**Lunar rover test prototype: one-page brief**

**Who and why**
- We run rover mobility trials for paying clients, and we build and repair our own field equipment.
- We need a driving test unit that loads Earth soil as a 300 kg prospecting rover loads lunar soil.
- One unit a year at most.

**Fixed by the full-size rover**
- Four driven wheels, 500 mm over the cleats and 204 mm wide, with 24 cleats each
- Track 1,300 mm, wheelbase 1,000 mm

**Targets**
- Mass about 50 kg; 122 N on each wheel, within 10%
- Trim weight carried at least 1,000 mm above ground, because the real rover is top-heavy; changed by hand, also for heavier runs
- Wheel speed 8 rpm, about 0.2 m/s; turns on the spot
- All four wheels stay on the ground with any one wheel standing 250 mm high
- At least 250 mm of clearance under the belly
- 24 V supply, 200 W steady draw, one hour of hard driving per charge
- Fits a lift platform 1,700 x 1,700 mm, with 1,400 mm headroom

**Safety**
- Emergency stop 1.0 to 1.3 m above ground
- Holds on a 20° slope after a stop, a lost radio link or a flat battery

**Environment**
- Indoor soil bins with dry, fine, abrasive dust
- A failed drive is changed beside the bin, with the wheel left on

**Cost**
- Below US$30,000 for material, bought parts and shop time

**Who makes it**
- A small sheet-metal and machine shop
- Its mill travels 640 mm
- A single unit can't pay for moulds or casting patterns

## Design

**What 122 N a wheel means**

A 300 kg rover in one-sixth gravity weighs about as much as 50 kg here. That budget must cover four 500 mm wheels, four drives, a battery and weight carried above 1 m, so the structure has to be thin sheet.

I design for three cases:
- Heavy trim: about 55 kg, with 144 N on each front wheel.
- One front wheel carrying the whole front load: 288 N.
- Peak drive torque at every wheel.

**Keeping four wheels down**

On a rigid chassis, one wheel raised 250 mm lifts another off the soil and spoils the measurement. Two side rockers would cure that, but they need two pivots and a linkage to level the hull. A single roll pivot does the same job. The rear wheels hang on an arch bolted to the hull, and the front arch rolls on a pin along the centre line. A 250 mm step needs asin(250/1,300) = 11°. I allow 15° each way, which is 336 mm.

Steered wheels would need four more actuators. Skid steering turns on the spot without them, and the cost limit decides for it.

**Torque at the wheel**

In a skid turn with a grip coefficient of 1, each wheel needs about 136 N x 1,000/1,300 x 0.25 m = 26 N m. I buy 24 V planetary gear motors, 625:1, rated 30 N m at 8 rpm. The driver's 2.7 A limit gives 0.04 x 2.7 x 625 x 0.6 = 40 N m, or 160 N at the rim. That exceeds the 144 N on the heaviest wheel, so on level ground a wheel slips before its motor stalls. This is for peaks: over any 30 s the driver holds the mean to 1.8 A, or 27 N m, to keep the steady draw below 200 W.

A spring-applied brake of 0.1 N m on the motor becomes about 60 N m at the wheel. A 20° slope needs 55 x 9.81 x sin 20° x 0.25 / 4 = 12 N m.

**Wheel loads stay out of the gearhead**

A side load of 288 N at the ground puts 72 N m on the axle. Carrying the wheel on the gearhead's shaft would send this through its bearings, and the wheel would have to come off with the motor. Instead, a milled 6061 mount holds two 7906 angular contact bearings back to back. Their contact lines lie 32 mm apart, so each takes 72/0.032 = 2.3 kN from it; the weight brings the inner one to about 2.5 kN, against 5.9 kN static.

An Oldham coupling passes torque only. Its steel dogs bear on a bronze ring at about 65 MPa. Four M4 screws free the gear motor, which comes out inboard. Against dust, the hub's skirt overhangs the mount's nose, with a felt ring and a lip seal behind it.

**A wheel that leaves mass for the top**

A 3 mm aluminium disc of 482 mm would weigh 1.5 kg a wheel. Twenty-four 2 mm stainless spokes with their nipples weigh under 0.2 kg, and the difference can go into high ballast. The spokes cross between two 3 mm rings and a 7075 hub with two rows of horns.

The tread is 24 folded trays of 1 mm 5052. The flanges of neighbouring trays are riveted together and form the cleats, so no separate cleats are needed.

**Arches as closed boxes**

Each drive pushes back on its arch with 40 N m, which twists the legs. Two 3 mm 6061 plates, 56 mm apart, are closed by eight folded channels, bonded and riveted. A welded box would lose temper at its seams and need a fixture; here, tabs on the top and neck channels locate in the plates.

The plates are 1,312 mm long, beyond the mill. They are laser-cut, and the dowel holes and slots for the drives are cut on a router.

**The roll pivot's three jobs**

The front wheels' pull, 320 N at the ground, bends the pin with 320 x 0.427 = 137 N m. Vertical load brings this to about 150 N m. A 25 mm seat in 42CrMo4 sees 98 MPa; the nut's preload adds about 50, and the 1 mm fillet raises the sum to just under 350, against a yield of 750. The pin is clamped through two bulkheads 117 mm apart, which take 1.57 kN at the front and 1.28 kN at the rear. The arch turns on dry flanged bushes, because grease would hold dust.

In a skid turn, opposed front wheels twist the arch about the vertical with 2 x 160 x 0.65 = 208 N m. An acetal pad sits 176 mm either side of the pin. The one that is pressed takes 1.2 kN on its stainless wear plate, and the pin's cap holds the arch against it.

A rubber ring on a post meets a yoke at 15°. With 254 N on the raised front wheel, which then stands on its inner edge, the lever is 638 mm and the moment 162 N m. A rock under the tread's outer edge in heavy trim makes it 288 x 0.84 = 242 N m. The stop is sized for that, because the rover could tip if it gave way. At 96 mm from the pin this is 2.5 kN. A 12 mm yoke would meet only 10 mm of the ring's thickness, at 5 MPa; at 14 mm it meets all 12, about 600 mm² of rubber at 4.2 MPa. A grade of rubber that bears this has still to be chosen. If the nearer yoke screw takes the whole force, its M6 thread sees 125 MPa in shear, and its hole in the 3 mm bulkhead 140 MPa, against a yield of about 190. The post's two screws share the same force.

**Hull and tall frame**

The hull is a folded 2 mm tub with a deck and three 3 mm bulkheads. Ballast in the hull would sit far too low. One central mast would stand on the thin deck, over the hatch. Four posts of 25 mm slotted profile stand over the tub's lips instead and carry rails at 1,176 mm. Battery and ballast can be moved along the rails without drilling.

The ballast is cast iron barbell plates: three of 5 lb and two of 1 lb. They are cheap and of known weight. Three sawn lengths of profile serve for fine trim. The upper two large plates are tied as a pair, which comes off for lunar trim.

**Power, stop and leads**

A 24 V, 10 Ah battery feeds a gasketed box in the hull. Each drive has its own 4 A fuse and a driver board on the arch shoulder, which keeps motor leads short. Feeds cross to the front arch 43 mm from the pivot, so full roll moves them only 11 mm. The stop button's two contacts act on two relays in series and on the brakes.

**Building and servicing it**

1. Rivet and true the wheels; assemble the drives.
2. Fasten channels and drives to each inner plate, then close the arch with its face plate.
3. Clamp pin, tube and two bulkheads as a block; rivet it and the rear bulkhead into the tub.
4. Bolt on the rear arch, slide on the front arch and cap it.
5. Fit the electronics box and plug in its leads, then add deck, frame, battery, ballast and wheels.

The bonded arches are never reopened. Pads and stop are reached by drawing the front arch off its pin.

**Check against the brief**

- Wheels, track and wheelbase: met. 500 x 204 mm over the rings' outer faces, 24 cleats, 1,300 and 1,000 mm. Rivet heads stand 2 mm proud.
- Mass and wheel load: estimated at 50.8 kg, with 127 N front and 122 N rear in lunar trim. To be weighed.
- Trim weight: height met. The lowest plate is at 1,151 mm. Change by hand: missed, as the plates' cable ties must be cut and renewed; buckled straps like the battery's must replace them.
- Speed: met, 8 rpm or 0.21 m/s. Turning on the spot: the 40 N m peak covers the 26 N m of short turns, but long ones aren't shown (see steady draw); to be tested in soil.
- One wheel 250 mm high: met, 336 mm.
- Belly clearance: met, 283 mm under the screw heads. The drives beside the wheels hang lower, at 222 mm.
- Supply voltage: met, 24 V.
- Steady draw: met. Four motors at their rated 2 A and the brakes would draw 202 W, plus the logic, so the drivers limit lasting current to 1.8 A a motor: 4 x 1.8 x 24 + 10 = 183 W leaves 17 W for the logic, which needs about 9. Peaks reach about 280 W. At this limit 0.04 x 1.8 x 625 x 0.6 = 27 N m is barely above the 26 N m of a skid turn, so long turns are still to be tried in soil. Before that, the assumed 60% efficiency must be measured on a gear motor; if it is lower, a more efficient gearhead is needed.
- One hour per charge: met at the full steady draw and nominal capacity, 240 Wh / 200 W = 1.2 h.
- Platform and headroom: met, 1,508 x 1,500 x 1,261 mm.
- Stop button: met, 1,164 mm.
- Holding on 20°: met by brake torque; grip in soil to be tested.
- Dust: to be tested. The gear motor's specification names no dust protection yet, and must before it is ordered.
- Drive change with the wheel on: met, with four screws, one plug and 82 mm of free travel inboard.
- Cost: not costed; prices and shop hours must be added up before release. Skid steering, barbell plates, stock profile and sheet without moulds serve it.

Weak spots that stay open:
- The legs are open underneath. I estimate 6 to 10 mm of give at the axle at peak torque, still to be measured. If it upsets the wheels' stance, a further channel must close the lower edge.
- Changing a worn pad means taking off the front arch. I have yet to ask the buyer whether that suits repairs between trials.

design.py (build123d, millimetres) builds the pieces and their assembly, and ends with product, the parts list, where each made piece names the folder of its shop programs. Its other words: bodies: what moves as one, the first standing still; joins: how the copies of a body hold; joints: a tree, each at 0 in the pose drawn; holds_by: the pair that keeps a setting, or hand, or load; stops: copies that meet at the end of a range; rolls: how it runs on the floor; cables: drawn only; order: each copy with the way it comes from, and how far; show: about six seconds of the product at work; along: threaded on before the wire is fixed; yearly: how many are made in a year; spec: the ratings, loads, sizes and flows of such a product; drives: what moves each axis. Part 1 of 3:

FILE: design.py
"""First build: a skid-steered lunar rover test unit with four driven wheels and a rolling front arch."""

import math

from build123d import *


# ---- Stance ----
WHEEL_D = 500  # over the grousers
TRACK = 1300
WHEELBASE = 1000
AXLE_Z = WHEEL_D / 2
BELLY_Z = 286
DECK_Z = 465
PIVOT_Z = 427
ROLL = 15  # travel of the front arch each way
PLATE = 3  # arches, rings, bulkheads and frame plates
SKIN = 2  # hull, deck and channels
CLEAR = {3: 3.4, 4: 4.5, 5: 5.5, 6: 6.6}  # clearance holes by thread
PITCH = {2: 0.4, 3: 0.5, 4: 0.7, 5: 0.8, 6: 1, 12: 1.75, 20: 2.5}
CLINCH = {4: (5.4, 7.9, 2), 5: (6.4, 8.7, 2), 6: (8.75, 11.05, 4)}  # self-clinching nuts by thread: hole, body, height
RIVET_D, RIVET_HOLE = 3.2, 3.3  # in bent pieces the holes are drilled after bending, through those of the mating piece
EDGE = 0.3  # chamfer on turned spacers

# ---- Wheel: z runs outward along the axle from the wheel's mid-plane ----
WHEEL_W = 204
RING_OD, RING_ID = 482, 440
FACETS = 24
FACET_STEP = 360 / FACETS
FACET_T = 1
FACET_R = 221  # from the axle to the inside of a facet
FACET_L = WHEEL_W - 2 * PLATE
TAB_W, TAB_H = 54, 18  # over the two tabs at each end of a facet
TAB_HOLE_Z = 10
TAB_RIVET_Y = 22
TAB_HOLES = [(13, 8), (TAB_RIVET_Y, RIVET_HOLE)]  # place, diameter
GROUSER_L = 193
GROUSER_RIVET_D = 2.4
GROUSER_RIVETS = [(20 * k, 231 if k % 2 else 237) for k in range(-4, 5)]
SPOKE_D, SPOKE_BEND_R, SPOKE_ELBOW, SPOKE_THREAD = 2, 2.5, 4, 14
SPOKE_HEAD = (4, 1.5)
SPOKES = {"Outer short spoke": 1, "Inner long spoke": -1}  # by the ring that they hook into
SPOKE_LEAD = 75  # degrees from a spoke's horn on the hub to its keyhole in the ring
SPOKE_PORT = (7, 15)  # the notch at each end of a facet
KEYHOLE_R, KEYHOLE_W, KEYHOLE_EYE = 227, 2.4, 4.6  # the head goes through the eye, and its neck drops into the slot
NIPPLE_D, NIPPLE_L, NIPPLE_HEAD, NIPPLE_HOLE, NIPPLE_DRILL, NIPPLE_GRIP = 4, 22, (6, 2), 4.2, 19, 9
HUB_D, HUB_BACK, HUB_FACE, HUB_NOSE_R = 74, 9, 48, 2
HORNS, HORN_D, HORN_W, HORN_ROOT_R = 6, 112, 15, 4.5  # two rows of horns, each with a leading and a trailing spoke
HORN_FACES = {1: HUB_BACK, -1: HUB_FACE - HUB_NOSE_R}  # the spokes cross: the back row holds the outer ring, the front row the inner
HORN_T = {1: 14, -1: 17.5}  # each hole leaves its horn by the flank
BEVEL, BEVEL_ANGLE, BEVEL_START = 8, 30, 42.5  # of a horn's flanks, which lie square to the spokes
NIPPLE_SEATS = ((45, 6), (51, 3.5))  # radius, and depth from the horn's face
HUB_SKIRT_D, HUB_SEAT, HUB_PILOT_D = 66, 42, 28
HUB_PCD, HUB_SCREWS, HUB_SINK = 50, 6, 11.2

# ---- Drive, on the wheel's z ----
MOUNT_W, MOUNT_BACK, MOUNT_FRONT = 56, -64, 6
NOSE_D, NOSE_END = 54, 34
FOOT_ROWS, FOOT_COLUMNS = (-15, 15), [-55 + 13 * i for i in range(5)]
FOOT_TAP, FOOT_DRILL, FOOT_THROUGH, MOUNT_LEAD = 6, 7, 9, 0.5  # beside the gearhead the holes open into its bore
DOWEL_D, DOWEL_L, DOWEL_Y = 4, 8, -22
DOWEL_SLOT = (DOWEL_D + 1, DOWEL_D + 0.05)  # in the inner plate: the outboard dowel locates the mount in a reamed hole, the inboard one clocks it in this slot
MOTOR_D, MOTOR_L, BRAKE_D, BRAKE_L = 38, 52, 36, 18  # brake and encoder share the rear cap
GEAR_D, GEAR_FACE, GEAR_ROOM, GEAR_ROOM_END = 52, -10, 52.2, -9
GEAR_FLANGE, GEAR_SCREW_X, GEAR_TAP = (55, 8), 23.5, (10, 13)
GEAR_SHAFT_D, GEAR_SHAFT_L = 14, 28
BEARING_D, BEARING_OD, BEARING_W, BEARING_SHOULDER_D = 30, 47, 9, 43  # two 7906 back to back, whose lines of contact lie 32 apart on the axis
BEARING_Z, INNER_RING_D = (1.5, 15.5), 36
CLIP_Z, CLIP_GROOVE_D, CLIP_GROOVE_W = BEARING_Z[1] + BEARING_W, 49.5, 1.85  # DIN 472
SLEEVE_D, SEAL_W = 35, 7  # track of the lip seal
SPACER_L = BEARING_Z[1] - BEARING_Z[0] - BEARING_W  # both spacers are ground to one length, so that the axle nut, at 25 N m, closes the pair to its preload
BEARING_SPACER, OUTER_SPACER = (SLEEVE_D, BEARING_D + 0.3, SPACER_L), (BEARING_OD - 0.2, BEARING_SHOULDER_D, SPACER_L)
FLANGE_D, FLANGE_Z, FLANGE_END, FLANGE_BORE = 60, 35.5, 49, 18
FELT_OD, FELT_T, FELT_Z = 68, 5, 16  # the hub's skirt squeezes it by 14%
AXLE_BACK, AXLE_END, AXLE_BORE, AXLE_BORE_END, AXLE_THREAD = -1.5, 78, 24, 19, 12
GEAR_KEY, HUB_KEY, KEY_PLAY = (5, 25, 4, 4), (6, 20, 5.5, 36), 0.3  # DIN 6885: width, length, radius of its seat, middle

# ---- Oldham coupling from the gearhead to the axle, packed with grease: it passes torque only, with 0.5 of offset and 10 mrad of tilt ----
FLOAT = 0.5  # across and along the axis
DOG_D, DOG_W, DOG_L, DOG_PLAY, DOG_ROOT_R = 34, 8, 5.5, 0.1, 2  # two dogs on the coupling hub, and two on the axle across them
COUPLING_HUB_D, COUPLING_BACK, COUPLING_END, SET_SCREW_Z = 22, GEAR_FACE + FLOAT, GEAR_FACE + GEAR_SHAFT_L, 8
COUPLING_RING, COUPLING_RING_Z = (46, 25, 7), COUPLING_BACK + FLOAT  # outside, bore, thickness
NOTCH_L, NOTCH_R, NOTCH_LEAD = 38, 2, 0.4
COUPLING_ROOM, COUPLING_ROOM_END = 48, AXLE_BACK + FLOAT

# ---- Arch: x across, y the height, z outward from the plane of the axles ----
ARCH_IN = MOUNT_W / 2
ARCH_OUT = ARCH_IN + PLATE
KEEL_X, KEEL_Z = 147, 294
FOOT_IN, FOOT_OUT = TRACK / 2 + MOUNT_BACK, TRACK / 2 + MOUNT_FRONT
SHOULDER_X, DRIVER_X, EAR_W, EAR_Z = 505, 431, 90, 494
ARCH_OUTLINE = [  # the right half: x, height, radius
    (KEEL_X, KEEL_Z, 3), (300, 434, 200), (538, 354, 70), (FOOT_IN, 281, 10), (FOOT_IN, AXLE_Z - MOUNT_W / 2, 2),
    (FOOT_OUT, AXLE_Z - MOUNT_W / 2, 2), (FOOT_OUT, AXLE_Z + MOUNT_W / 2, 2), (642, AXLE_Z + MOUNT_W / 2, 5), (560, 408, 80), (SHOULDER_X, DECK_Z, 5),
    (DRIVER_X + EAR_W / 2, DECK_Z, 2), (DRIVER_X + EAR_W / 2, EAR_Z, 3), (DRIVER_X - EAR_W / 2, EAR_Z, 3), (DRIVER_X - EAR_W / 2, DECK_Z, 2),
]
EAR_SLOT = (DRIVER_X, 471, 16, 4)
CHANNEL_H, CHANNEL_RIVET, CHANNEL_MITRE = 22, 12, 20
TOP_RIVETS, KEEL_RIVETS = (32, 98, 146, 260, 375, 495), (60, 138)
TOP_GROMMETS = (358, 489)
TOP_TABS, NECK_TAB, CHANNEL_TAB_L, TAB_PLAY = (200, 291), 398, 27, 0.2  # tabs of the channels' webs, which lie in the plates
TOP_SLOTS, TOP_SLOT_Z, TOP_SLOT = (97, 388, 485), 461, (22, 2.4)  # these and one in the middle complete the row of seams; the epoxy keys into them
NECK_X, NECK_Z, NECK_H = 279, 424, 25  # inner end, web and depth of the channel that closes the arch's neck
HAUNCH_L, HAUNCH_SLOPE, HAUNCH_RIVET = 166, 42.5, 55  # the channel between keel and neck
LEG_AT, LEG_L, LEG_SLOPE = (573, 370), 215, 54  # the channel down the leg's outer edge
NECK_RIVETS, LEG_RIVETS = [(318, 413), (425, 406)], [(533, 410), (614, 290)]
SPACER_AT = (492, 383)
SPACER_FLATS, TIE_FLATS = 10, 13  # hexagon bar
STOP_R = PIVOT_Z - KEEL_Z - CHANNEL_RIVET
HAUNCH_X, HAUNCH_Z = 209, 371  # the large screw through each haunch
REAR_TIE = (150, 432)
GAP_SPACER_D, GAP_SPIGOT = 16, (10, 2.5)
CABLE_PORT = (42, 420)
CHANNEL_GROMMET, DECK_GROMMET = (18, 9, SKIN), (25, 12, SKIN)  # hole, bore, panel; slit, and laid round the lead once its plug has passed the hole
ARCH_GROMMET, BULKHEAD_GROMMET = (20, 15, PLATE), (30, 24, PLATE)  # their bores pass a feed's small and its large plug

# ---- Hull ----
HULL_L, HULL_SLOPE, TUB_FLANGE_X = 904, 48, 266
GAP = WHEELBASE / 2 - ARCH_OUT - HULL_L / 2  # between the hull and each arch
INNER_BULKHEAD_Y = -335
LIGHTENING_D, LIGHTENING = 60, ((150, 400), (80, 340))  # in the inner bulkhead, clear of the strip under the pin
BULKHEAD_R, BULKHEAD_LEG, BULKHEAD_RIVET, SIDE_FLANGE = 4, 19, 16, 170
BELLY_RIVETS, SIDE_RIVETS = (-110, -55, 0, 55, 110), (25, 70, 115, 160)
BELLY_SCREW_X = 75  # two screws at the rear bulkhead; the right one is the earth stud
DECK_X, DECK_SLOPE, EAVE_X, EAVE_LIP = 303, 50, 327, 12
DECK_SCREW_X, DECK_SCREW_Y, BULKHEAD_SCREW_X = 280, (-410, -170, -20, 130, 280), 120
HATCH, HATCH_LAP, HATCH_SCREW = (160, 260), 19, 10
LEAD_PORT, BREAKER_PORT, STOP_PORT, AERIAL_AT = (125, 170), (-245, -150), (235, 400), (-60, 380)
BREAKER_Y, BREAKER, BREAKER_PITCH = -150, (56, 22, 13), 44

PIN_D, PIN_SEAT_D, PIN_COLLAR_D, PIN_THREAD, PIN_PLAY = 16, 25, 36, 20, 0.2  # the inner journal is as thick as the seat in the bulkheads
PIN_STEP, PIN_FILLET = 10, 1
PIN_OVERRUN, PIN_FLATS = 2, (32, 12)  # the seat runs on past the inner bulkhead; across and along the collar's flats, which hold the pin while its nut is drawn to 100 N m
SEAT_WASHER, PIVOT_WASHER = (44, PIN_SEAT_D, 4), (37, 21, 3)  # ISO 7089: an M24 bridges the end of the seat, an M20 lies under the nut
OUTER_BUSH, INNER_BUSH = (PIN_D, 18, 17, 24, 1), (PIN_SEAT_D, 28, 21.5, 35, 1.5)  # bore, outside, length, flange, its thickness
BOSS_D, BOSS_SPIGOTS, BOSS_STEP, BOSS_LEAD = 36, (32, 22), 13, 0.4  # spigots in the inner and the face plate
CAP_D, CAP_T, CAP_CHAMFER = 27, 3, 0.8
TUBE_OD, TUBE_ID = 35, 26
TUBE_L = INNER_BULKHEAD_Y + HULL_L / 2 - PLATE
POST_W, POST_PITCH, POST_L, POST_SINK = 16, 50, 15, 7
BUMPER_W, BUMPER_T = 30, 12  # rubber ring round the stop post
YOKE, YOKE_Z, YOKE_HOLE_X, YOKE_NOTCH_Z = (140, 92, 14), 344, 58, 376  # thick enough to meet the whole of the rubber ring
COUNTERBORE = 11  # for the head of an M6 screw
PAD_R, PAD_DROP, PAD_D = 180, 12, 30  # from the pivot, and degrees below its level: at full roll the pad's face stays 4 inside the wear plate's edge
PAD_SLEEVE_D, PAD_SLEEVE_L = 8, 6  # takes the screw's preload off the plastic, and leaves 4 of wear above its head
PAD_WASHER, PAD_SHIM, PAD_GAP = (PAD_D, 6.4, 1.5), 0.5, 0.3  # shims from 0.1 up are chosen to give this running gap, and added as the pad wears
WEAR_T, WEAR_RADII, WEAR_ANGLE, WEAR_SCREW = 1.5, (143, 198), ROLL + 6, (152, 13)  # the screws' radius and angle lie inside the pad's track

# ---- Frame and its load ----
BAR = 25  # slotted profile
SLOT_W, SLOT_LIP, SLOT_ROOM, SLOT_DEEP, SLOT_WEB = 6.5, 2, 14.3, 8, 1.5  # 0.75 kg a metre
FRAME_W, FRAME_FRONT, FRAME_REAR, FRAME_Z = 585, -328, 452, 1176
POST_H, CROSS_L, RAIL_L = FRAME_Z - DECK_Z, FRAME_W - 2 * BAR, FRAME_REAR - FRAME_FRONT - 2 * BAR
RAIL_X = 68
CORNER_L = 3 * BAR
GUSSET, GUSSET_TOE, GUSSET_FLOOR, GUSSET_HOLES, GUSSET_POCKET_R, GUSSET_SEAT_D = 80, 8, 5, (28, 60), 8.5, 11
ANGLE_W = 20
RAIL_PLATE, RAIL_PLATE_X = (230, 2 * BAR), 100
BATTERY, BATTERY_Y, TERMINAL_Y, TERMINAL_Z, TERMINAL_H = (167, 181, 77), 196, 68, 16, 4
BATTERY_X = BATTERY[0] / 2 - RAIL_X - BAR / 2
BATTERY_STOP_Y, BATTERY_STOP_L, BATTERY_STRAP_Y = 180, 65, 212
BALLAST_BAR_Y, LONG_BAR, SHORT_BAR, LONG_BAR_X, SHORT_BAR_X, BAR_STRAP_X = 88, 272, 145, -16, -30, 26
DISC_D, DISC_T, SMALL_DISC_D, SMALL_DISC_T, DISC_BORE, DISC_Y = 182, 22, 90, 12.5, 26, -232
STRAP, TIE = (20, 1.5), (4.8, 1.3)  # width, thickness
PLUG, PLUG_AT, LEAD_D = (37, 16, 82), (142, 205, 885), 4

BOX, BOX_WALL, BOX_Y, BOX_BOSS_D = (130, 200, 56), 3, 35, 11
BOX_FEET_X, BOX_FEET_Y, BOX_FOOT = (77, 109), 85, (242, 24, 4)
LID_CORNER, LID_EAR_X = (59, 94), 68
GASKET_T, GASKET_FITTED, LID_STOP_D = 3, 2, 5.5  # the lid is screwed down on six stops, which set the squeeze
SOCKET_Z, FEED_X, SUPPLY_X, AERIAL_X = 34, 37, -9, 14  # a socket spanner has 15 of free radius round each M16 nut
SOCKET_THREAD, SOCKET_FLATS, SOCKET_PLUG_L = 16, 20, 50  # M12 panel sockets, in M16 x 1.5
SOCKET_COLLAR = (27, SOCKET_FLATS + 0.5, 2)  # outside, across its flats, height: it clocks a socket's hexagon and keeps it from turning
SMA_D, AERIAL_STUD, WHIP = 6.35, 10, (8, 82)  # a quarter wave at 915 MHz
MAIN_BOARD, MAIN_HOLES, MAIN_Z = (112, 150), [(x, y) for x in (-51, 51) for y in (-50, 0, 50)], 11
DRIVER_BOARD, DRIVER_HOLES, DRIVER_Z = (68, 44), [(x, y) for x in (-29, 29) for y in (-17, 17)], 4
MAIN_PLUG_X, MAIN_PLUG_Y, SUPPLY_PINS_X, AERIAL_JACK = 42, 64, (-14.1, -6.9), (19, 67.5)
DRIVER_PLUG_X, DRIVER_PEG_X, DRIVER_LEAD_Z = 15, 16.4, 10  # the sockets stand so far back that the hood covers their plugs too
FEED_LEAD, MOTOR_LEADS = [(0, 5.5)], [(-10, 2), (-6, 2), (5, 4)]  # place across the driver, diameter: red, black, encoder and brake
BRIDGE_AT, HEAT_PAD = (0, -8), 15
BOARD_T, BOARD_HOLE, STANDOFF_D = 1.6, 3.2, 4.2
HOOD, HOOD_WALL, HOOD_SCREW_X, HOOD_SCREW_Z, HOOD_NOTCH = (86, MOUNT_W, 25), 2, 25, 15, (26, 14)
HOOD_LIP, HOOD_SEAL = 5, (40, 19, 5)  # the hood stands on a foam gasket, and a foam wall closes each end round the leads
DRIVER_LAMP, LIGHT_PIPE = (14, 17), (3, 17.5)
STOP_BOX, STOP_BOX_X, STOP_BOX_FOOT, STOP_BOX_SCREW_X = (72, 36, 52), 150, 104, 44  # on the back of the rear cross rail, at hand height
STOP_BUTTON_HOLE, GLAND_HOLE = 22.3, 12.3
PILOT = 2.3  # for the 2.9 tapping screws

SIDES = (-1, 1)
UP, DOWN = Vector(0, 0, 1), Vector(0, 0, -1)
LOW = (Align.CENTER, Align.CENTER, Align.MIN)
HIGH = (Align.CENTER, Align.CENTER, Align.MAX)
FLIP = Rot(180, 0, 0)


def sin(degrees):
    return math.sin(math.radians(degrees))


def cos(degrees):
    return math.cos(math.radians(degrees))


def tan(degrees):
    return math.tan(math.radians(degrees))


def at(origin, z=(0, 0, 1), x=None):
    return Location(Plane(origin, x_dir=x, z_dir=z))


def both(points):
    """Points on the right, and their mirror images on the left."""
    return [(side * x, y) for side in SIDES for x, y in points]


def fold(edge, width, thickness, radius, angle):
    """A bend that starts on the x axis of edge and turns up; gives its solid and the plane of the flange's outer face."""
    section = Face(Wire.make_rect(width, thickness, Plane(edge * Pos(0, 0, thickness / 2) * Rot(90, 0, 0))))
    hinge = Plane(edge * Pos(0, 0, thickness + radius))
    flange = edge * Pos(0, 0, thickness + radius) * Rot(angle, 0, 0) * Pos(0, 0, -thickness - radius)
    return Solid.revolve(section, angle, Axis(hinge.origin, hinge.x_dir)), Plane(flange)


def drills(places, d, depth):
    """Plain holes that go down from each place."""
    return [Solid.make_cylinder(d / 2, depth, Plane(place * FLIP)) for place in places]


def blind_holes(places, thread, tapped, drilled):
    """Tapped holes that go down from each place and end in the drill's point."""
    core = (thread - PITCH[thread]) / 2
    outline = [(0, 0), (thread / 2, 0), (thread / 2, -tapped), (core, -tapped), (core, -drilled), (0, -drilled - core / tan(59))]
    hole = Solid.revolve(Face(Wire.make_polygon([(r, 0, z) for r, z in outline])), 360, Axis.Z)
    return [hole.moved(place) for place in places]


# ================================ Wheel ================================

FACET_CORNER_R = FACET_R / cos(FACET_STEP / 2)
GROUSER_ANGLE = 90 - FACET_STEP / 2
GROUSER_SETBACK = 2 * FACET_T * tan(GROUSER_ANGLE / 2)
GROUSER_ROOT, GROUSER_HOLE = FACET_CORNER_R + GROUSER_SETBACK, GROUSER_RIVET_D + 0.1
FACET_PLACES = [Rot(0, 0, (k + 0.5) * FACET_STEP) * at((FACET_R, 0, 0), (1, 0, 0), (0, 0, 1)) for k in range(FACETS)]


def make_facet():
    """One of 24 folded trays; the long flanges of two neighbours make a grouser, whose ends hold the rings apart."""
    half_l, half_w = FACET_L / 2 - 2 * FACET_T, FACET_R * tan(FACET_STEP / 2) - GROUSER_SETBACK
    end, crown, ear = RING_OD / 2 - GROUSER_ROOT, WHEEL_D / 2 - GROUSER_ROOT, (FACET_L - GROUSER_L) / 2
    port_w, port_l = SPOKE_PORT
    tab_w = (TAB_W - port_w) / 2
    with BuildPart() as facet:
        with BuildSketch():
            Rectangle(GROUSER_L, 2 * half_w)
            Rectangle(2 * half_l, TAB_W)
            with GridLocations(FACET_L, 0, 2, 1):
                RectangleRounded(2 * port_l, port_w, 1.5, mode=Mode.SUBTRACT)
        extrude(amount=FACET_T)
        for turn in (0, 180):
            bend, flange = fold(Rot(0, 0, turn) * Pos(0, half_w), GROUSER_L, FACET_T, FACET_T, GROUSER_ANGLE)
            add(bend)
            with BuildSketch(flange):
                with BuildLine():
                    Polyline((-FACET_L / 2, end), (-FACET_L / 2, ear), (-GROUSER_L / 2, 0), (GROUSER_L / 2, 0), (FACET_L / 2, ear), (FACET_L / 2, end))
                    ThreePointArc((FACET_L / 2, end), (0, crown), (-FACET_L / 2, end))
                make_face()
                with Locations([(x, r - GROUSER_ROOT) for x, r in GROUSER_RIVETS]):
                    Circle(GROUSER_HOLE / 2, mode=Mode.SUBTRACT)
            extrude(amount=FACET_T, dir=flange.z_dir)
            for side in SIDES:
                middle = side * (TAB_W - tab_w) / 2
                bend, flange = fold(Rot(0, 0, turn + 90) * Pos(middle, half_l), tab_w, FACET_T, FACET_T, 90)
                add(bend)
                with BuildSketch(flange):
                    Rectangle(tab_w, TAB_H - 2 * FACET_T, align=(Align.CENTER, Align.MIN))
                    for y, d in TAB_HOLES:
                        with Locations((side * y - middle, TAB_HOLE_Z - 2 * FACET_T)):
                            Circle(d / 2, mode=Mode.SUBTRACT)
                extrude(amount=FACET_T, dir=flange.z_dir)
    return facet.part


def make_rim_ring():
    with BuildPart() as ring:
        with BuildSketch():
            Circle(RING_OD / 2)
            Circle(RING_ID / 2, mode=Mode.SUBTRACT)
            with PolarLocations(FACET_R + TAB_HOLE_Z, FACETS, FACET_STEP / 2):
                for y, d in TAB_HOLES:
                    with Locations((0, -y), (0, y)):
                        Circle(d / 2, mode=Mode.SUBTRACT)
                Circle(KEYHOLE_EYE / 2, mode=Mode.SUBTRACT)
                slot = FACET_R + TAB_HOLE_Z - KEYHOLE_R - (KEYHOLE_W - SPOKE_D) / 2
                with Locations((-slot / 2, 0)):
                    SlotCenterToCenter(slot, KEYHOLE_W, mode=Mode.SUBTRACT)
        extrude(amount=PLATE)
    return ring.part


HORN_PLACES = [Rot(0, 0, FACET_STEP / 2 + k * 360 / HORNS) for k in range(HORNS)]


def lacing(side):
    """For each spoke of one ring: its nipple's seat on the bevel of a horn, and the corner of its elbow."""
    ends = []
    for way, (r, depth) in zip((side, -side), NIPPLE_SEATS):
        seat = Pos(r, -way * (HORN_W / 2 - (BEVEL - depth) * tan(BEVEL_ANGLE)), HORN_FACES[side] + side * depth)
        corner = Rot(0, 0, way * SPOKE_LEAD) * Pos(KEYHOLE_R, 0, side * (WHEEL_W / 2 - SPOKE_ELBOW))
        ends += [((horn * seat).position, (horn * corner).position) for horn in HORN_PLACES]
    return ends


def bracing(seat, corner):
    """A spoke's angle to the plane of the wheel."""
    return math.degrees(math.asin(abs(corner.Z - seat.Z) / (corner - seat).length))


def spoke_run(kind):
    """From the corner of a spoke's elbow to its tip, in the spoke's own plane."""
    seat, corner = lacing(SPOKES[kind])[0]
    angle = bracing(seat, corner)
    return Vector(cos(angle), 0, -sin(angle)) * round((corner - seat).length - NIPPLE_L + NIPPLE_GRIP)


def make_spoke(kind):
    corner = Vector(0, 0, -SPOKE_ELBOW)
    with BuildPart() as spoke:
        with BuildLine() as path:
            FilletPolyline((0, 0, 0), corner, corner + spoke_run(kind), radius=SPOKE_BEND_R)
        with BuildSketch():
            Circle(SPOKE_D / 2)
        sweep(path=path.line)
        Cylinder(SPOKE_HEAD[0] / 2, SPOKE_HEAD[1], align=LOW)
    return spoke.part


def spoke_places(kind):
    side = SPOKES[kind]
    ends = lacing(side)
    return [
        at(corner, (0, 0, side), (seat.X - corner.X, seat.Y - corner.Y, 0)) * Rot(0, bracing(seat, corner) - bracing(*ends[0]), 0) * Pos(0, 0, SPOKE_ELBOW)
        for seat, corner in ends
    ]


NIPPLE_PLACES = [at(seat, seat - corner) for side in SPOKES.values() for seat, corner in lacing(side)]


def make_nipple():
    """A cycle nipple with a coned head, a slot for the driver and a square for the spoke key."""
    r, (head, height), square = NIPPLE_D / 2, NIPPLE_HEAD, 4
    with BuildPart() as nipple:
        with BuildSketch(Plane.XZ):
            Polygon((0, square - NIPPLE_L), (r, square - NIPPLE_L), (r, r - head / 2), (head / 2, 0), (head / 2, height / 2), (r, height), (0, height), align=None)
        revolve(axis=Axis.Z)
        with Locations((0, 0, -NIPPLE_L)):
            Box(3, 3, square, align=LOW)
        with Locations((0, 0, height)):
            Box(head, 1, 1, align=HIGH, mode=Mode.SUBTRACT)
        Hole(SPOKE_D / 2)
    return nipple.part


HUB_SCREW_PLACES = [Rot(0, 0, 30 + k * 360 / HUB_SCREWS) * Pos(HUB_PCD / 2, 0, HUB_FACE) for k in range(HUB_SCREWS)]
HUB_INSIDE = [  # radius, z: skirt, seat, pilot
    (HUB_SKIRT_D / 2 + 1, HUB_BACK), (HUB_SKIRT_D / 2, HUB_BACK + 1), (HUB_SKIRT_D / 2, HUB_SEAT), (HUB_PILOT_D / 2 + 0.5, HUB_SEAT), (HUB_PILOT_D / 2, HUB_SEAT + 0.5), (HUB_PILOT_D / 2, HUB_FACE),
]


def horn_outline(root_r):
    with BuildSketch() as star:
        with Locations(HORN_PLACES):
            Rectangle(HORN_D, HORN_W)
        Circle(HORN_D / 2, mode=Mode.INTERSECT)
        Circle(HUB_D / 2)
        fillet([v for v in star.vertices() if abs(math.hypot(v.X, v.Y) - HUB_D / 2) < 0.01], root_r)
    return star.sketch


def bevel_lines():
    """The lines along which the tip of a 60 degree cutter bevels the horns' flanks, and its depth."""
    depth = BEVEL + 0.5
    offset = HORN_W / 2 + (depth - BEVEL) * tan(BEVEL_ANGLE)
    return [[(horn * Pos(x, side * offset)).position for x in (HORN_D / 2, BEVEL_START)] for horn in HORN_PLACES for side in SIDES], depth


def make_hub():
    """A cup that overhangs the drive mount's nose; the nipples sit in its horns, where both of their ends can be reached."""
    star, (lines, depth) = horn_outline(HORN_ROOT_R), bevel_lines()
    with BuildPart() as hub:
        for side, face in HORN_FACES.items():
            extrude(Pos(0, 0, face) * star, amount=HORN_T[side], dir=(0, 0, side))
            with BuildSketch(Plane.XY.offset(face)):
                for start, end in lines:
                    with Locations(at((start + end) / 2, UP, end - start)):
                        SlotCenterToCenter((end - start).length, 2 * depth * tan(BEVEL_ANGLE))
            extrude(amount=side * (BEVEL + 0.2), taper=BEVEL_ANGLE, mode=Mode.SUBTRACT)
        with Locations((0, 0, HUB_BACK)):
            Cylinder(HUB_D / 2, HUB_FACE - HUB_BACK, align=LOW)
        fillet(hub.edges().filter_by(GeomType.CIRCLE).sort_by(Axis.Z)[-1], HUB_NOSE_R - 0.5)
        with BuildSketch(Plane.XZ):
            Polygon((0, HUB_BACK), *HUB_INSIDE, (0, HUB_FACE), align=None)
        revolve(axis=Axis.Z, mode=Mode.SUBTRACT)
        with Locations(HUB_SCREW_PLACES):
            CounterSinkHole(CLEAR[5] / 2, HUB_SINK / 2, HUB_FACE - HUB_SEAT, 90)
        with Locations([place * Pos(0, 0, 1) for place in NIPPLE_PLACES]):
            CounterSinkHole(NIPPLE_HOLE / 2, NIPPLE_HEAD[0] / 2 + 1, NIPPLE_DRILL + 1, 90)
    return hub.part


# ================================ Drive ================================

GEAR_BACK = MOUNT_BACK - GEAR_FLANGE[1]
MOTOR_END = GEAR_BACK - MOTOR_L
GEAR_HOLE_PLACES = [Pos(x, y, MOUNT_BACK) * FLIP for x, y in both([(GEAR_SCREW_X, side * GEAR_SCREW_X) for side in SIDES])]
FOOT_HOLE_PLACES = [at((side * MOUNT_W / 2, y, z), (side, 0, 0)) for side in SIDES for y in FOOT_ROWS for z in FOOT_COLUMNS]
FOOT_HOLE_DEPTHS = {drilled: [place for place in FOOT_HOLE_PLACES if (place.position.Z < GEAR_FACE) == through] for drilled, through in ((FOOT_THROUGH, True), (FOOT_DRILL, False))}
DOWEL_COLUMNS, DOWEL_DEPTH = FOOT_COLUMNS[1::3], DOWEL_L - PLATE + 1
DOWEL_HOLE_PLACES = {side: [at((side * MOUNT_W / 2, DOWEL_Y, z), (side, 0, 0)) for z in DOWEL_COLUMNS] for side in SIDES}


def make_drive_mount():
    """Joins the two arch plates at the foot, takes gearhead and coupling from one end and the wheel bearings from the other."""
    with BuildPart() as mount:
        with Locations((0, 0, MOUNT_BACK)):
            Box(MOUNT_W, MOUNT_W, MOUNT_FRONT - MOUNT_BACK, align=LOW)
        with Locations((0, 0, MOUNT_FRONT)):
            Cylinder(NOSE_D / 2, NOSE_END - MOUNT_FRONT, align=LOW)
        for d, start, end in [
            (GEAR_ROOM, MOUNT_BACK, GEAR_ROOM_END),
            (COUPLING_ROOM, GEAR_ROOM_END, COUPLING_ROOM_END),
            (BEARING_SHOULDER_D, COUPLING_ROOM_END, BEARING_Z[0]),
            (BEARING_OD, BEARING_Z[0], NOSE_END),
            (CLIP_GROOVE_D, CLIP_Z, CLIP_Z + CLIP_GROOVE_W),
        ]:
            with Locations((0, 0, start)):
                Cylinder(d / 2, end - start, align=LOW, mode=Mode.SUBTRACT)
        rims = mount.edges().filter_by(GeomType.CIRCLE).group_by(Axis.Z)
        chamfer(rims[0] + rims[-1].sort_by(SortBy.RADIUS)[:1], MOUNT_LEAD)
        for drilled, places in FOOT_HOLE_DEPTHS.items():
            add(blind_holes(places, 3, drilled - FOOT_DRILL + FOOT_TAP, drilled), mode=Mode.SUBTRACT)
        add(blind_holes(GEAR_HOLE_PLACES, 4, *GEAR_TAP) + drills(DOWEL_HOLE_PLACES[-1] + DOWEL_HOLE_PLACES[1], DOWEL_D, DOWEL_DEPTH), mode=Mode.SUBTRACT)
    return mount.part


def make_dowel():
    with BuildPart() as dowel:
        Cylinder(DOWEL_D / 2, DOWEL_L, align=LOW)
        chamfer(dowel.edges().filter_by(GeomType.CIRCLE), 0.4)
    return dowel.part


AXLE_DOGS = AXLE_BACK - DOG_L
AXLE_OUTSIDE = [  # radius, z: dogs and shoulder, k5 bearing seat, flange seat, M12
    (DOG_D / 2, AXLE_DOGS), (DOG_D / 2, BEARING_Z[0]), (BEARING_D / 2 + 0.005, BEARING_Z[0]), (BEARING_D / 2 + 0.005, CLIP_Z - 1), (BEARING_D / 2 - 0.5, CLIP_Z - 0.5),
    (FLANGE_BORE / 2 - 0.015, CLIP_Z - 0.5), (FLANGE_BORE / 2 - 0.015, FLANGE_END - 2.5), (FLANGE_BORE / 2 - 0.5, FLANGE_END - 2),
    (AXLE_THREAD / 2, FLANGE_END - 2), (AXLE_THREAD / 2, AXLE_END - 1.3), (AXLE_THREAD / 2 - 1.3, AXLE_END),
]


def make_axle():
    """Hollow at the inner end, where it stands clear round the coupling hub and its two dogs enter the coupling ring."""
    bore = AXLE_BORE / 2
    with BuildPart() as axle:
        with BuildSketch(Plane.XZ):
            Polygon((0, AXLE_BORE_END), (bore, AXLE_BORE_END), (bore, AXLE_DOGS), *AXLE_OUTSIDE, (0, AXLE_END), align=None)
        revolve(axis=Axis.Z)
        with BuildSketch(Plane.XY.offset(AXLE_DOGS)):
            Circle(DOG_D)
            Rectangle(DOG_W - DOG_PLAY, 2 * DOG_D, mode=Mode.SUBTRACT)
        extrude(amount=DOG_L, mode=Mode.SUBTRACT)
        with BuildSketch(Plane(key_place(HUB_KEY))):
            SlotOverall(HUB_KEY[1], HUB_KEY[0])
        extrude(amount=HUB_KEY[0], mode=Mode.SUBTRACT)
    return axle.part


SET_SCREW_PLACE = at((0, COUPLING_HUB_D / 2, SET_SCREW_Z), (0, 1, 0))
GEAR_SHAFT_R = GEAR_SHAFT_D / 2 - 0.015


def dog_outline(root_r):
    with BuildSketch() as dogs:
        Rectangle(2 * DOG_D, DOG_W - DOG_PLAY)
        Circle(DOG_D / 2, mode=Mode.INTERSECT)
        Circle(COUPLING_HUB_D / 2)
        fillet([v for v in dogs.vertices() if abs(math.hypot(v.X, v.Y) - COUPLING_HUB_D / 2) < 0.01], root_r)
    return dogs.sketch


def make_coupling_hub():
    """Keyed on the gearhead's shaft, and held flush with its end by a set screw."""
    dogs, (width, _, seat, _) = dog_outline(DOG_ROOT_R), GEAR_KEY
    with BuildPart() as hub:
        extrude(Pos(0, 0, COUPLING_BACK) * dogs, amount=DOG_L)
        with Locations((0, 0, COUPLING_BACK)):
            Cylinder(COUPLING_HUB_D / 2, COUPLING_END - COUPLING_BACK, align=LOW)
        chamfer(hub.edges().group_by(Axis.Z)[-1], EDGE)
        with Locations(Pos(0, 0, COUPLING_BACK) * FLIP):
            CounterSinkHole(GEAR_SHAFT_D / 2, GEAR_SHAFT_D / 2 + 0.5, counter_sink_angle=90)
        with Locations((0, 0, COUPLING_BACK)):
            Box(seat + width + KEY_PLAY, width, COUPLING_END - COUPLING_BACK, align=(Align.MIN, Align.CENTER, Align.MIN), mode=Mode.SUBTRACT)
        add(drills([SET_SCREW_PLACE], 4, COUPLING_HUB_D / 2), mode=Mode.SUBTRACT)  # M4
    return hub.part


def make_coupling_ring():
    """A notch across each face, square to the other; their floors keep it off the gearhead and the mount. It fits either way up."""
    outside, bore, thickness = COUPLING_RING
    with BuildPart() as ring:
        Cylinder(outside / 2, thickness, align=LOW)
        Hole(bore / 2)
        chamfer(ring.edges().filter_by(GeomType.CIRCLE), EDGE)
        for face in (Plane(FLIP), Plane(Pos(0, 0, thickness) * Rot(0, 0, 90))):
            with BuildSketch(face):
                RectangleRounded(NOTCH_L, DOG_W, NOTCH_R)
            extrude(amount=-DOG_L, mode=Mode.SUBTRACT)
            with BuildSketch(face):
                RectangleRounded(NOTCH_L + 2 * NOTCH_LEAD, DOG_W + 2 * NOTCH_LEAD, NOTCH_R + NOTCH_LEAD)
            extrude(amount=-2 * NOTCH_LEAD, taper=45, mode=Mode.SUBTRACT)
    return ring.part


def key_place(key):
    return at((key[2], 0, key[3]), (1, 0, 0), (0, 0, 1))


def make_key(key):
    with BuildPart() as part:
        with BuildSketch():
            SlotOverall(key[1], key[0])
        extrude(amount=key[0])
        chamfer(part.edges().group_by(Axis.Z)[-1], 0.2)
    return part.part


FLANGE_OUTSIDE = [  # radius, z: seal track with its lead-in, flange, pilot for the hub
    (SLEEVE_D / 2 - 0.5, CLIP_Z), (SLEEVE_D / 2, CLIP_Z + 1.5), (SLEEVE_D / 2, FLANGE_Z), (FLANGE_D / 2, FLANGE_Z), (FLANGE_D / 2, HUB_SEAT - 0.5), (FLANGE_D / 2 - 0.5, HUB_SEAT),
    (HUB_PILOT_D / 2 - 0.025, HUB_SEAT), (HUB_PILOT_D / 2 - 0.025, FLANGE_END - 0.5), (HUB_PILOT_D / 2 - 0.5, FLANGE_END),
]


def make_drive_flange():
    bore, (width, _, seat, _) = FLANGE_BORE / 2, HUB_KEY
    with BuildPart() as flange:
        with BuildSketch(Plane.XZ):
            Polygon((bore, CLIP_Z + 0.5), (bore + 0.5, CLIP_Z), *FLANGE_OUTSIDE, (bore, FLANGE_END), align=None)
        revolve(axis=Axis.Z)
        with Locations((0, 0, CLIP_Z)):
            Box(seat + width + KEY_PLAY, width, FLANGE_END - CLIP_Z, align=(Align.MIN, Align.CENTER, Align.MIN), mode=Mode.SUBTRACT)
        add(drills(HUB_SCREW_PLACES, 5, HUB_FACE - FLANGE_Z), mode=Mode.SUBTRACT)
    return flange.part


def make_sleeve(outside, bore, length, edge=0):
    """A ring or tube that stands on z = 0, with its edges chamfered or plain."""
    with BuildPart() as sleeve:
        with BuildSketch():
            Circle(outside / 2)
            Circle(bore / 2, mode=Mode.SUBTRACT)
        extrude(amount=length)
        if edge:
            chamfer(sleeve.edges().filter_by(GeomType.CIRCLE), edge)
    return sleeve.part


def make_bearing_spacer():
    return make_sleeve(*BEARING_SPACER, EDGE)


def make_outer_spacer():
    return make_sleeve(*OUTER_SPACER, EDGE)


def make_felt_ring():
    return make_sleeve(FELT_OD, NOSE_D, FELT_T)


def make_lip_seal():
    r, out = SLEEVE_D / 2, BEARING_OD / 2
    with BuildPart() as seal:
        with BuildSketch(Plane.XZ):
            Polygon((r + 1.5, 0), (out - 0.6, 0), (out, 0.7), (out, 6.3), (out - 0.6, SEAL_W), (out - 2.2, SEAL_W), (out - 2.2, 2), (r + 2.2, 2), (r + 2.5, 6.6), (r + 1.6, 6.6), (r, 5), (r + 1.4, 2), align=None)
        revolve(axis=Axis.Z)
    return seal.part


def make_circlip():
    outer = CLIP_GROOVE_D / 2
    with BuildPart() as clip:
        with BuildSketch():
            Circle(outer)
            with Locations((0, -0.8)):
                Circle(outer - 3.6, mode=Mode.SUBTRACT)
            with Locations(both([(6, -20.4)])):
                Circle(2.9)
                Circle(1.25, mode=Mode.SUBTRACT)
            Rectangle(7.1, 2 * outer, align=(Align.CENTER, Align.MAX), mode=Mode.SUBTRACT)
        extrude(amount=1.75)
    return clip.part


def make_gearhead():
    """Screwed on by its rear flange, so that it comes out inboard while the wheel and its bearings stay."""
    across, thickness = GEAR_FLANGE
    with BuildPart() as head:
        with Locations((0, 0, GEAR_FACE)):
            Cylinder(GEAR_D / 2, GEAR_FACE - MOUNT_BACK, align=HIGH)
            chamfer(head.edges().filter_by(GeomType.CIRCLE).sort_by(Axis.Z)[-1], 0.5)
            Cylinder(GEAR_SHAFT_D / 2 + 0.03, 20, mode=Mode.SUBTRACT)
        with BuildSketch(Plane.XY.offset(GEAR_BACK)):
            RectangleRounded(across, across, 3)
            with GridLocations(2 * GEAR_SCREW_X, 2 * GEAR_SCREW_X, 2, 2):
                Circle(CLEAR[4] / 2, mode=Mode.SUBTRACT)
        extrude(amount=thickness)
    return head.part


def make_motor():
    with BuildPart() as motor:
        with Locations((0, 0, MOTOR_END)):
            Cylinder(MOTOR_D / 2, MOTOR_L, align=LOW)
            Cylinder(BRAKE_D / 2, BRAKE_L, align=HIGH)
        fillet(motor.edges().filter_by(GeomType.CIRCLE).sort_by(Axis.Z)[0], 1.5)
        with Locations((0, MOTOR_D / 2, MOTOR_END - 5)):
            Box(20, 8, 7)  # keyed socket for motor, brake and encoder
    return motor.part


def make_gear_shaft():
    with BuildPart() as shaft:
        with Locations((0, 0, GEAR_FACE - 10)):
            Cylinder(GEAR_SHAFT_R, GEAR_SHAFT_L + 10, align=LOW)
        chamfer(shaft.edges().filter_by(GeomType.CIRCLE).sort_by(Axis.Z)[-1], 0.5)
        with BuildSketch(Plane(key_place(GEAR_KEY))):
            SlotOverall(GEAR_KEY[1], GEAR_KEY[0])
        extrude(amount=GEAR_KEY[0], mode=Mode.SUBTRACT)
    return shaft.part


# ================================ Arches ================================

STOP_AT = (0, PIVOT_Z - STOP_R)
STOP_SECOND = (0, PIVOT_Z - STOP_R + POST_PITCH)
HAUNCH_TIES, REAR_TIES = both([(HAUNCH_X, HAUNCH_Z)]), both([REAR_TIE])
PAD_HOLES = both([(PAD_R * cos(PAD_DROP), PIVOT_Z - PAD_R * sin(PAD_DROP))])
TOP_ROW, KEEL_ROW = both([(x, DECK_Z - CHANNEL_RIVET) for x in TOP_RIVETS]), both([(x, KEEL_Z + CHANNEL_RIVET) for x in KEEL_RIVETS])
ARCH_RIVETS = TOP_ROW + KEEL_ROW + both(NECK_RIVETS + LEG_RIVETS)
HAUNCH_ROW = [(HAUNCH_X + side * HAUNCH_RIVET * cos(HAUNCH_SLOPE), HAUNCH_Z + side * HAUNCH_RIVET * sin(HAUNCH_SLOPE)) for side in SIDES]  # in the inner plate only
EAR_HOLES = both([(DRIVER_X + side * HOOD_SCREW_X, DECK_Z + HOOD_SCREW_Z) for side in SIDES])
DOWEL_SLOTS, DOWEL_HOLES = [both([(TRACK / 2 + z, AXLE_Z + DOWEL_Y)]) for z in DOWEL_COLUMNS]
INNER_HOLES = [(both([CABLE_PORT]), ARCH_GROMMET[0]), (both(HAUNCH_ROW), RIVET_HOLE), (DOWEL_HOLES, DOWEL_D)]

# Eight channels, bonded with epoxy and riveted between the plates, make the arch a closed box that takes the wheels' pull in torsion
CHANNEL_END = SHOULDER_X - 2
TOP_CHANNEL = at((0, DECK_Z, 0), (0, -1, 0), (1, 0, 0))
KEEL_CHANNEL = at((0, KEEL_Z, 0), (0, 1, 0), (1, 0, 0))
NECK_CHANNEL = at(((NECK_X + CHANNEL_END) / 2, NECK_Z, 0), (0, -1, 0), (1, 0, 0))
LEG_CHANNEL = Pos(*LEG_AT) * Rot(0, 0, -LEG_SLOPE) * at((0, 0, 0), (0, -1, 0), (1, 0, 0))
HAUNCH_CHANNELS = [Pos(side * HAUNCH_X, HAUNCH_Z) * Rot(0, 0, side * HAUNCH_SLOPE) * at((0, -CHANNEL_RIVET, 0), (0, 1, 0), (1, 0, 0)) for side in SIDES]


def arch_outline():
    corners = ARCH_OUTLINE + [(-x, y, r) for x, y, r in reversed(ARCH_OUTLINE)]
    with BuildSketch() as outline:
        Polygon(*[(x, y) for x, y, _ in corners], align=None)
        for x, y, r in corners:
            fillet(outline.vertices().sort_by_distance((x, y, 0))[0], r)
    return outline.sketch

def make_arch_plate(holes, dowel_slots=()):
    """The outline and holes that all four plates share, and the further (points, diameter) and slots of one of them."""
    shared = [
        (ARCH_RIVETS, RIVET_HOLE),
        (both([SPACER_AT]), CLEAR[4]),
        (both([(TRACK / 2 + z, AXLE_Z + y) for y in FOOT_ROWS for z in FOOT_COLUMNS]) + EAR_HOLES, CLEAR[3]),
        ([STOP_AT, *HAUNCH_TIES], CLEAR[6]),
    ]
    outline = arch_outline()
    with BuildPart() as plate:
        with BuildSketch():
            add(outline)
            with Locations(both([EAR_SLOT[:2]])):
                SlotOverall(*EAR_SLOT[2:], mode=Mode.SUBTRACT)
            with Locations(both([(x, DECK_Z) for x in TOP_TABS])):
                Rectangle(CHANNEL_TAB_L + 2 * TAB_PLAY, 2 * (SKIN + TAB_PLAY), mode=Mode.SUBTRACT)
            with Locations((0, TOP_SLOT_Z), *both([(x, TOP_SLOT_Z) for x in TOP_SLOTS])):
                SlotOverall(*TOP_SLOT, mode=Mode.SUBTRACT)
            with Locations(both([(NECK_TAB, NECK_Z - SKIN / 2)])):
                Rectangle(CHANNEL_TAB_L + 2 * TAB_PLAY, SKIN + 2 * TAB_PLAY, mode=Mode.SUBTRACT)
            for points, d in shared + holes:
                with Locations(points):
                    Circle(d / 2, mode=Mode.SUBTRACT)
            for point in dowel_slots:
                with Locations(point):
                    SlotOverall(*DOWEL_SLOT, mode=Mode.SUBTRACT)
        extrude(amount=PLATE)
    return plate.part


def make_front_face_plate():
    return make_arch_plate([([(0, PIVOT_Z)], BOSS_SPIGOTS[1])])


def make_front_inner_plate():
    return make_arch_plate([*INNER_HOLES, ([(0, PIVOT_Z)], BOSS_SPIGOTS[0] + TAB_PLAY), ([STOP_SECOND, *PAD_HOLES], CLINCH[6][0])], DOWEL_SLOTS)


def make_rear_face_plate():
    return make_arch_plate([(REAR_TIES, CLEAR[6])])


def make_rear_inner_plate():
    return make_arch_plate([*INNER_HOLES, (REAR_TIES, CLEAR[6])], DOWEL_SLOTS)


def flange_holes(channel, points, sides=SIDES):
    """Where points of the arch fall on the flanges of the channel at this place."""
    return [at((p.X, side * ARCH_IN, p.Z), (0, side, 0)) for p in [(channel.inverse() * Pos(x, y)).position for x, y in points] for side in sides]


def make_channel(length, holes, height=CHANNEL_H, tabs=(), mitred=False, within=None):
    """A U along x that stands on its web, with holes (places, diameter). At a tab the flanges break off; within is an outline that they keep to."""
    half_web = ARCH_IN - 2 * SKIN
    with BuildPart() as channel:
        with BuildSketch():
            Rectangle(length, 2 * half_web)
            for x in tabs:
                with Locations((x, 0)):
                    Rectangle(CHANNEL_TAB_L + 2 * SKIN, 2 * half_web, mode=Mode.SUBTRACT)
                    Rectangle(CHANNEL_TAB_L + 2 * SKIN, 2 * (half_web - SKIN))
                    Rectangle(CHANNEL_TAB_L, 2 * ARCH_OUT)
        extrude(amount=SKIN)
        ends = sorted([side * length / 2 for side in SIDES] + [x + side * (CHANNEL_TAB_L / 2 + SKIN) for x in tabs for side in SIDES])
        for start, end in zip(ends[::2], ends[1::2]):
            for turn in (0, 180):
                bend, flange = fold(Pos((start + end) / 2, 0) * Rot(0, 0, turn) * Pos(0, half_web), end - start, SKIN, SKIN, 90)
                add(bend)
                with BuildSketch(flange):
                    Rectangle(end - start, height - 2 * SKIN, align=(Align.CENTER, Align.MIN))
                extrude(amount=SKIN, dir=flange.z_dir)
        if mitred:
            with BuildSketch(Plane.XZ):
                for side in SIDES:
                    Polygon((side * length / 2, 2.5 * SKIN), (side * length / 2, height), (side * (length / 2 - CHANNEL_MITRE), height), align=None)
            extrude(amount=ARCH_IN, both=True, mode=Mode.SUBTRACT)
        if within:
            add(extrude(within, amount=ARCH_OUT, both=True, mode=Mode.PRIVATE), mode=Mode.INTERSECT)
        for places, d in holes:
            add(drills(places, d, SKIN), mode=Mode.SUBTRACT)
    return channel.part


CHANNEL_STANDOFFS = [Pos(side * DRIVER_X + x, y, SKIN) for side in SIDES for x, y in DRIVER_HOLES]
CHANNEL_DRILLED = {  # the holes that each channel gets after bending
    "Top channel": [(flange_holes(TOP_CHANNEL, TOP_ROW), RIVET_HOLE), (CHANNEL_STANDOFFS, STANDOFF_D)],
    "Keel channel": [(flange_holes(KEEL_CHANNEL, KEEL_ROW), RIVET_HOLE), (flange_holes(KEEL_CHANNEL, [STOP_AT]), CLEAR[6])],
    "Haunch channel": [(flange_holes(HAUNCH_CHANNELS[1], HAUNCH_ROW, [1]), RIVET_HOLE), (flange_holes(HAUNCH_CHANNELS[1], HAUNCH_TIES[1:]), CLEAR[6])],
    "Neck channel": [(flange_holes(NECK_CHANNEL, NECK_RIVETS), RIVET_HOLE)],
    "Leg channel": [(flange_holes(LEG_CHANNEL, LEG_RIVETS), RIVET_HOLE)],
}


def make_top_channel():
    grommets = [Pos(side * x, 0, SKIN) for side in SIDES for x in TOP_GROMMETS]
    openings = [(grommets, CHANNEL_GROMMET[0]), (flange_holes(TOP_CHANNEL, [(0, PIVOT_Z)]), BOSS_D + 2)]
    return make_channel(2 * CHANNEL_END, CHANNEL_DRILLED["Top channel"] + openings, tabs=[side * x for side in SIDES for x in TOP_TABS])


def make_keel_channel():
    return make_channel(2 * KEEL_X, CHANNEL_DRILLED["Keel channel"])


def make_haunch_channel():
    return make_channel(HAUNCH_L, CHANNEL_DRILLED["Haunch channel"], mitred=True)


def make_neck_channel():
    return make_channel(CHANNEL_END - NECK_X, CHANNEL_DRILLED["Neck channel"], NECK_H, [NECK_TAB - NECK_CHANNEL.position.X], within=NECK_CHANNEL.inverse() * arch_outline())


def make_leg_channel():
    return make_channel(LEG_L, CHANNEL_DRILLED["Leg channel"], mitred=True)


SPACER_TAP = {4: (10, 13), 6: (16, 19)}  # tapped and drilled depth by thread


def make_tapped_spacer(flats, length, thread):
    with BuildPart() as spacer:
        with BuildSketch():
            RegularPolygon(flats / 2, 6, major_radius=False)
        extrude(amount=length / 2, both=True)
        add(blind_holes([Pos(0, 0, length / 2), FLIP * Pos(0, 0, length / 2)], thread, *SPACER_TAP[thread]), mode=Mode.SUBTRACT)
    return spacer.part


def make_arch_spacer():
    return make_tapped_spacer(SPACER_FLATS, MOUNT_W, 4)


def make_tie_spacer():
    return make_tapped_spacer(TIE_FLATS, MOUNT_W, 6)


def make_keel_spacer():
    return make_tapped_spacer(TIE_FLATS, MOUNT_W - 2 * SKIN, 6)


def make_gap_spacer():
    """Its spigot is bonded into the rear bulkhead before the arch is offered up."""
    with BuildPart() as spacer:
        Cylinder(GAP_SPACER_D / 2, GAP, align=LOW)
        Cylinder(GAP_SPIGOT[0] / 2, GAP + GAP_SPIGOT[1], align=LOW)
        Hole(CLEAR[6] / 2)
        rims = spacer.edges().filter_by(GeomType.CIRCLE).group_by(Axis.Z)
        chamfer(rims[0] + rims[-1], EDGE)
    return spacer.part


# ================================ Roll pivot ================================

INNER_SPIGOT, FACE_SPIGOT = (d / 2 - 0.02 for d in BOSS_SPIGOTS)
BOSS_OUTSIDE = [  # radius, z: a spigot in each arch plate, under the size of its hole for the adhesive
    (INNER_SPIGOT - BOSS_LEAD, -ARCH_OUT), (INNER_SPIGOT, BOSS_LEAD - ARCH_OUT), (INNER_SPIGOT, -ARCH_IN), (BOSS_D / 2, -ARCH_IN),
    (BOSS_D / 2, ARCH_IN), (FACE_SPIGOT, ARCH_IN), (FACE_SPIGOT, ARCH_OUT - BOSS_LEAD), (FACE_SPIGOT - BOSS_LEAD, ARCH_OUT),
]
BOSS_INSIDE = [  # the seats of the inner and the outer bush
    (INNER_BUSH[1] / 2 + BOSS_LEAD, -ARCH_OUT), (INNER_BUSH[1] / 2, BOSS_LEAD - ARCH_OUT), (INNER_BUSH[1] / 2, BOSS_STEP),
    (OUTER_BUSH[1] / 2, BOSS_STEP), (OUTER_BUSH[1] / 2, ARCH_OUT - BOSS_LEAD), (OUTER_BUSH[1] / 2 + BOSS_LEAD, ARCH_OUT),
]


def make_pivot_boss():
    with BuildPart() as boss:
        with BuildSketch(Plane.XZ):
            Polygon(*BOSS_OUTSIDE, *reversed(BOSS_INSIDE), align=None)
        revolve(axis=Axis.Z)
    return boss.part


PIN_NOSE = ARCH_OUT + OUTER_BUSH[4] + PIN_PLAY
PIN_COLLAR = -ARCH_OUT - INNER_BUSH[4] - PIN_PLAY
PIN_SHOULDER = -ARCH_OUT - GAP
PIN_CLAMP = PIN_SHOULDER - TUBE_L - 2 * PLATE
PIN_SEAT_END, PIN_TAIL = PIN_CLAMP - PIN_OVERRUN, PIN_CLAMP - 36
PIN_SEAT_R, PIN_R = PIN_SEAT_D / 2 - 0.02, PIN_D / 2 - 0.015
PIN_OUTSIDE = [  # radius, z and the corner's fillet: M20, seat through both bulkheads, collar, the two f7 journals
    (PIN_THREAD / 2 - 1.5, PIN_TAIL), (PIN_THREAD / 2, PIN_TAIL + 1.5), (PIN_THREAD / 2, PIN_SEAT_END), (PIN_SEAT_R - 0.5, PIN_SEAT_END),
    (PIN_SEAT_R, PIN_SEAT_END + 0.5), (PIN_SEAT_R, PIN_SHOULDER, PIN_FILLET), (PIN_COLLAR_D / 2, PIN_SHOULDER), (PIN_COLLAR_D / 2, PIN_COLLAR),
    (PIN_SEAT_R, PIN_COLLAR, PIN_FILLET), (PIN_SEAT_R, PIN_STEP - 1), (PIN_SEAT_R - 1, PIN_STEP), (PIN_R, PIN_STEP, 2 * PIN_FILLET), (PIN_R, PIN_NOSE - 0.6), (PIN_R - 0.6, PIN_NOSE),
]


def make_pivot_pin():
    """Stepped, because the pull of both front wheels bends it with up to 150 N m at the collar."""
    with BuildPart() as pin:
        with BuildSketch(Plane.XZ) as section:
            Polygon((0, PIN_TAIL), *[point[:2] for point in PIN_OUTSIDE], (0, PIN_NOSE), align=None)
            for r, z, radius in [point for point in PIN_OUTSIDE if len(point) == 3]:
                fillet(section.vertices().sort_by_distance((r, z, 0))[0], radius)
        revolve(axis=Axis.Z)
        with BuildSketch(Plane.XY.offset(PIN_SHOULDER)):
            Circle(PIN_COLLAR_D)
            Rectangle(PIN_FLATS[0], 2 * PIN_COLLAR_D, mode=Mode.SUBTRACT)
        extrude(amount=PIN_FLATS[1], mode=Mode.SUBTRACT)
        add(blind_holes([Pos(0, 0, PIN_NOSE)], 6, *SPACER_TAP[6]), mode=Mode.SUBTRACT)
    return pin.part


def make_pivot_cap():
    with BuildPart() as cap:
        Cylinder(CAP_D / 2, CAP_T, align=LOW)
        chamfer(cap.edges().filter_by(GeomType.CIRCLE).sort_by(Axis.Z)[-1], CAP_CHAMFER)
        Hole(CLEAR[6] / 2)
    return cap.part


def make_pivot_tube():
    return make_sleeve(TUBE_OD, TUBE_ID, TUBE_L, EDGE)


def make_bush(bore, outside, length, flange, thickness):
    with BuildPart() as bush:
        Cylinder(outside / 2, length - thickness, align=HIGH)
        chamfer(bush.edges().filter_by(GeomType.CIRCLE).sort_by(Axis.Z)[0], 0.45)
        Cylinder(flange / 2, thickness, align=LOW)
        Hole(bore / 2)
        chamfer(bush.edges().group_by(Axis.Z)[-1].sort_by(SortBy.RADIUS)[0], 0.8)
    return bush.part


PAD_SEAT = PAD_SHIM + PAD_WASHER[2]
PAD_T, PAD_CHAMFER = GAP - PAD_SEAT - PAD_GAP - WEAR_T, 1
PAD_SINK = PAD_T - PAD_SLEEVE_L + 0.1  # the sleeve stands proud, so that the screw's head bears on steel
WEAR_PLACES = [Pos(0, PIVOT_Z) * Rot(0, 0, angle) for angle in (180 + PAD_DROP, -PAD_DROP)]
WEAR_SCREWS = [Rot(0, 0, side * WEAR_SCREW[1]) * Pos(WEAR_SCREW[0], 0) for side in SIDES]
WEAR_HOLES = [tuple((plate * screw).position)[:2] for plate in WEAR_PLACES for screw in WEAR_SCREWS]


def make_slide_pad():
    """Bears on the wear plate when the rover skids round, which spares the pin. It is changed with the arch drawn off its pin."""
    with BuildPart() as pad:
        Cylinder(PAD_D / 2, PAD_T, align=LOW)
        chamfer(pad.edges().group_by(Axis.Z)[-1], PAD_CHAMFER)
        with Locations((0, 0, PAD_T)):
            CounterBoreHole(PAD_SLEEVE_D / 2 + 0.05, COUNTERBORE / 2, PAD_SINK)
    return pad.part


def make_pad_shim():
    return make_sleeve(PAD_D, CLEAR[6], PAD_SHIM)


def make_wear_plate():
    """A sector about the pivot, screwed to the flat of the bulkhead's web under the whole track of a pad."""
    inner, outer = WEAR_RADII
    with BuildPart() as plate:
        with BuildSketch() as sector:
            Polygon((0, 0), *[(2 * outer, side * 2 * outer * tan(WEAR_ANGLE)) for side in SIDES], align=None)
            Circle(outer, mode=Mode.INTERSECT)
            Circle(inner, mode=Mode.SUBTRACT)
            for corners, radius in zip(sector.vertices().group_by(Axis.X), (6, outer - PAD_R)):
                fillet([sector.vertices().sort_by_distance(corner)[0] for corner in corners], radius)
            with Locations(WEAR_SCREWS):
                Circle(CLEAR[4] / 2, mode=Mode.SUBTRACT)
        extrude(amount=WEAR_T)
    return plate.part


def make_stop_post():
    with BuildPart() as post:
        with BuildSketch():
            SlotCenterToCenter(POST_PITCH, POST_W)
        extrude(amount=POST_L)
        chamfer(post.edges().group_by(Axis.Z)[-1], 0.5)
        with Locations([(side * POST_PITCH / 2, 0, POST_L) for side in SIDES]):
            CounterBoreHole(CLEAR[6] / 2, COUNTERBORE / 2, POST_SINK)
    return post.part


def make_stop_ring():
    with BuildPart() as ring:
        with BuildSketch():
            SlotCenterToCenter(POST_PITCH, BUMPER_W)
            SlotCenterToCenter(POST_PITCH, POST_W, mode=Mode.SUBTRACT)
        extrude(amount=BUMPER_T)
    return ring.part


YOKE_HOLES = both([(YOKE_HOLE_X, YOKE_Z)])


def make_stop_yoke():
    """Screwed to the front bulkhead; at full roll a straight side of the rubber ring lies flat on a flank of its notch."""
    foot = YOKE_Z - YOKE[1] / 2
    flank = [((PIVOT_Z - z) * tan(ROLL) + BUMPER_W / 2 / cos(ROLL), z) for z in (foot, YOKE_NOTCH_Z)]
    with BuildPart() as yoke:
        with BuildSketch() as outline:
            with Locations((0, YOKE_Z)):
                Rectangle(*YOKE[:2])
            Polygon(*flank, *[(-x, z) for x, z in reversed(flank)], align=None, mode=Mode.SUBTRACT)
            corners = outline.vertices().group_by(Axis.Y)
            for row, radius in zip(corners, (3, 10, 20)):
                fillet([outline.vertices().sort_by_distance(corner)[0] for corner in row], radius)
            with Locations(YOKE_HOLES):
                Circle(3, mode=Mode.SUBTRACT)  # M6
        extrude(amount=YOKE[2])
    return yoke.part


# ================================ Hull ================================

TUB_H = DECK_Z - SKIN - BELLY_Z
EAVE_DROP = (EAVE_X - DECK_X) * tan(DECK_SLOPE)
TUB, DECK = Pos(0, 0, BELLY_Z), Pos(0, 0, DECK_Z)
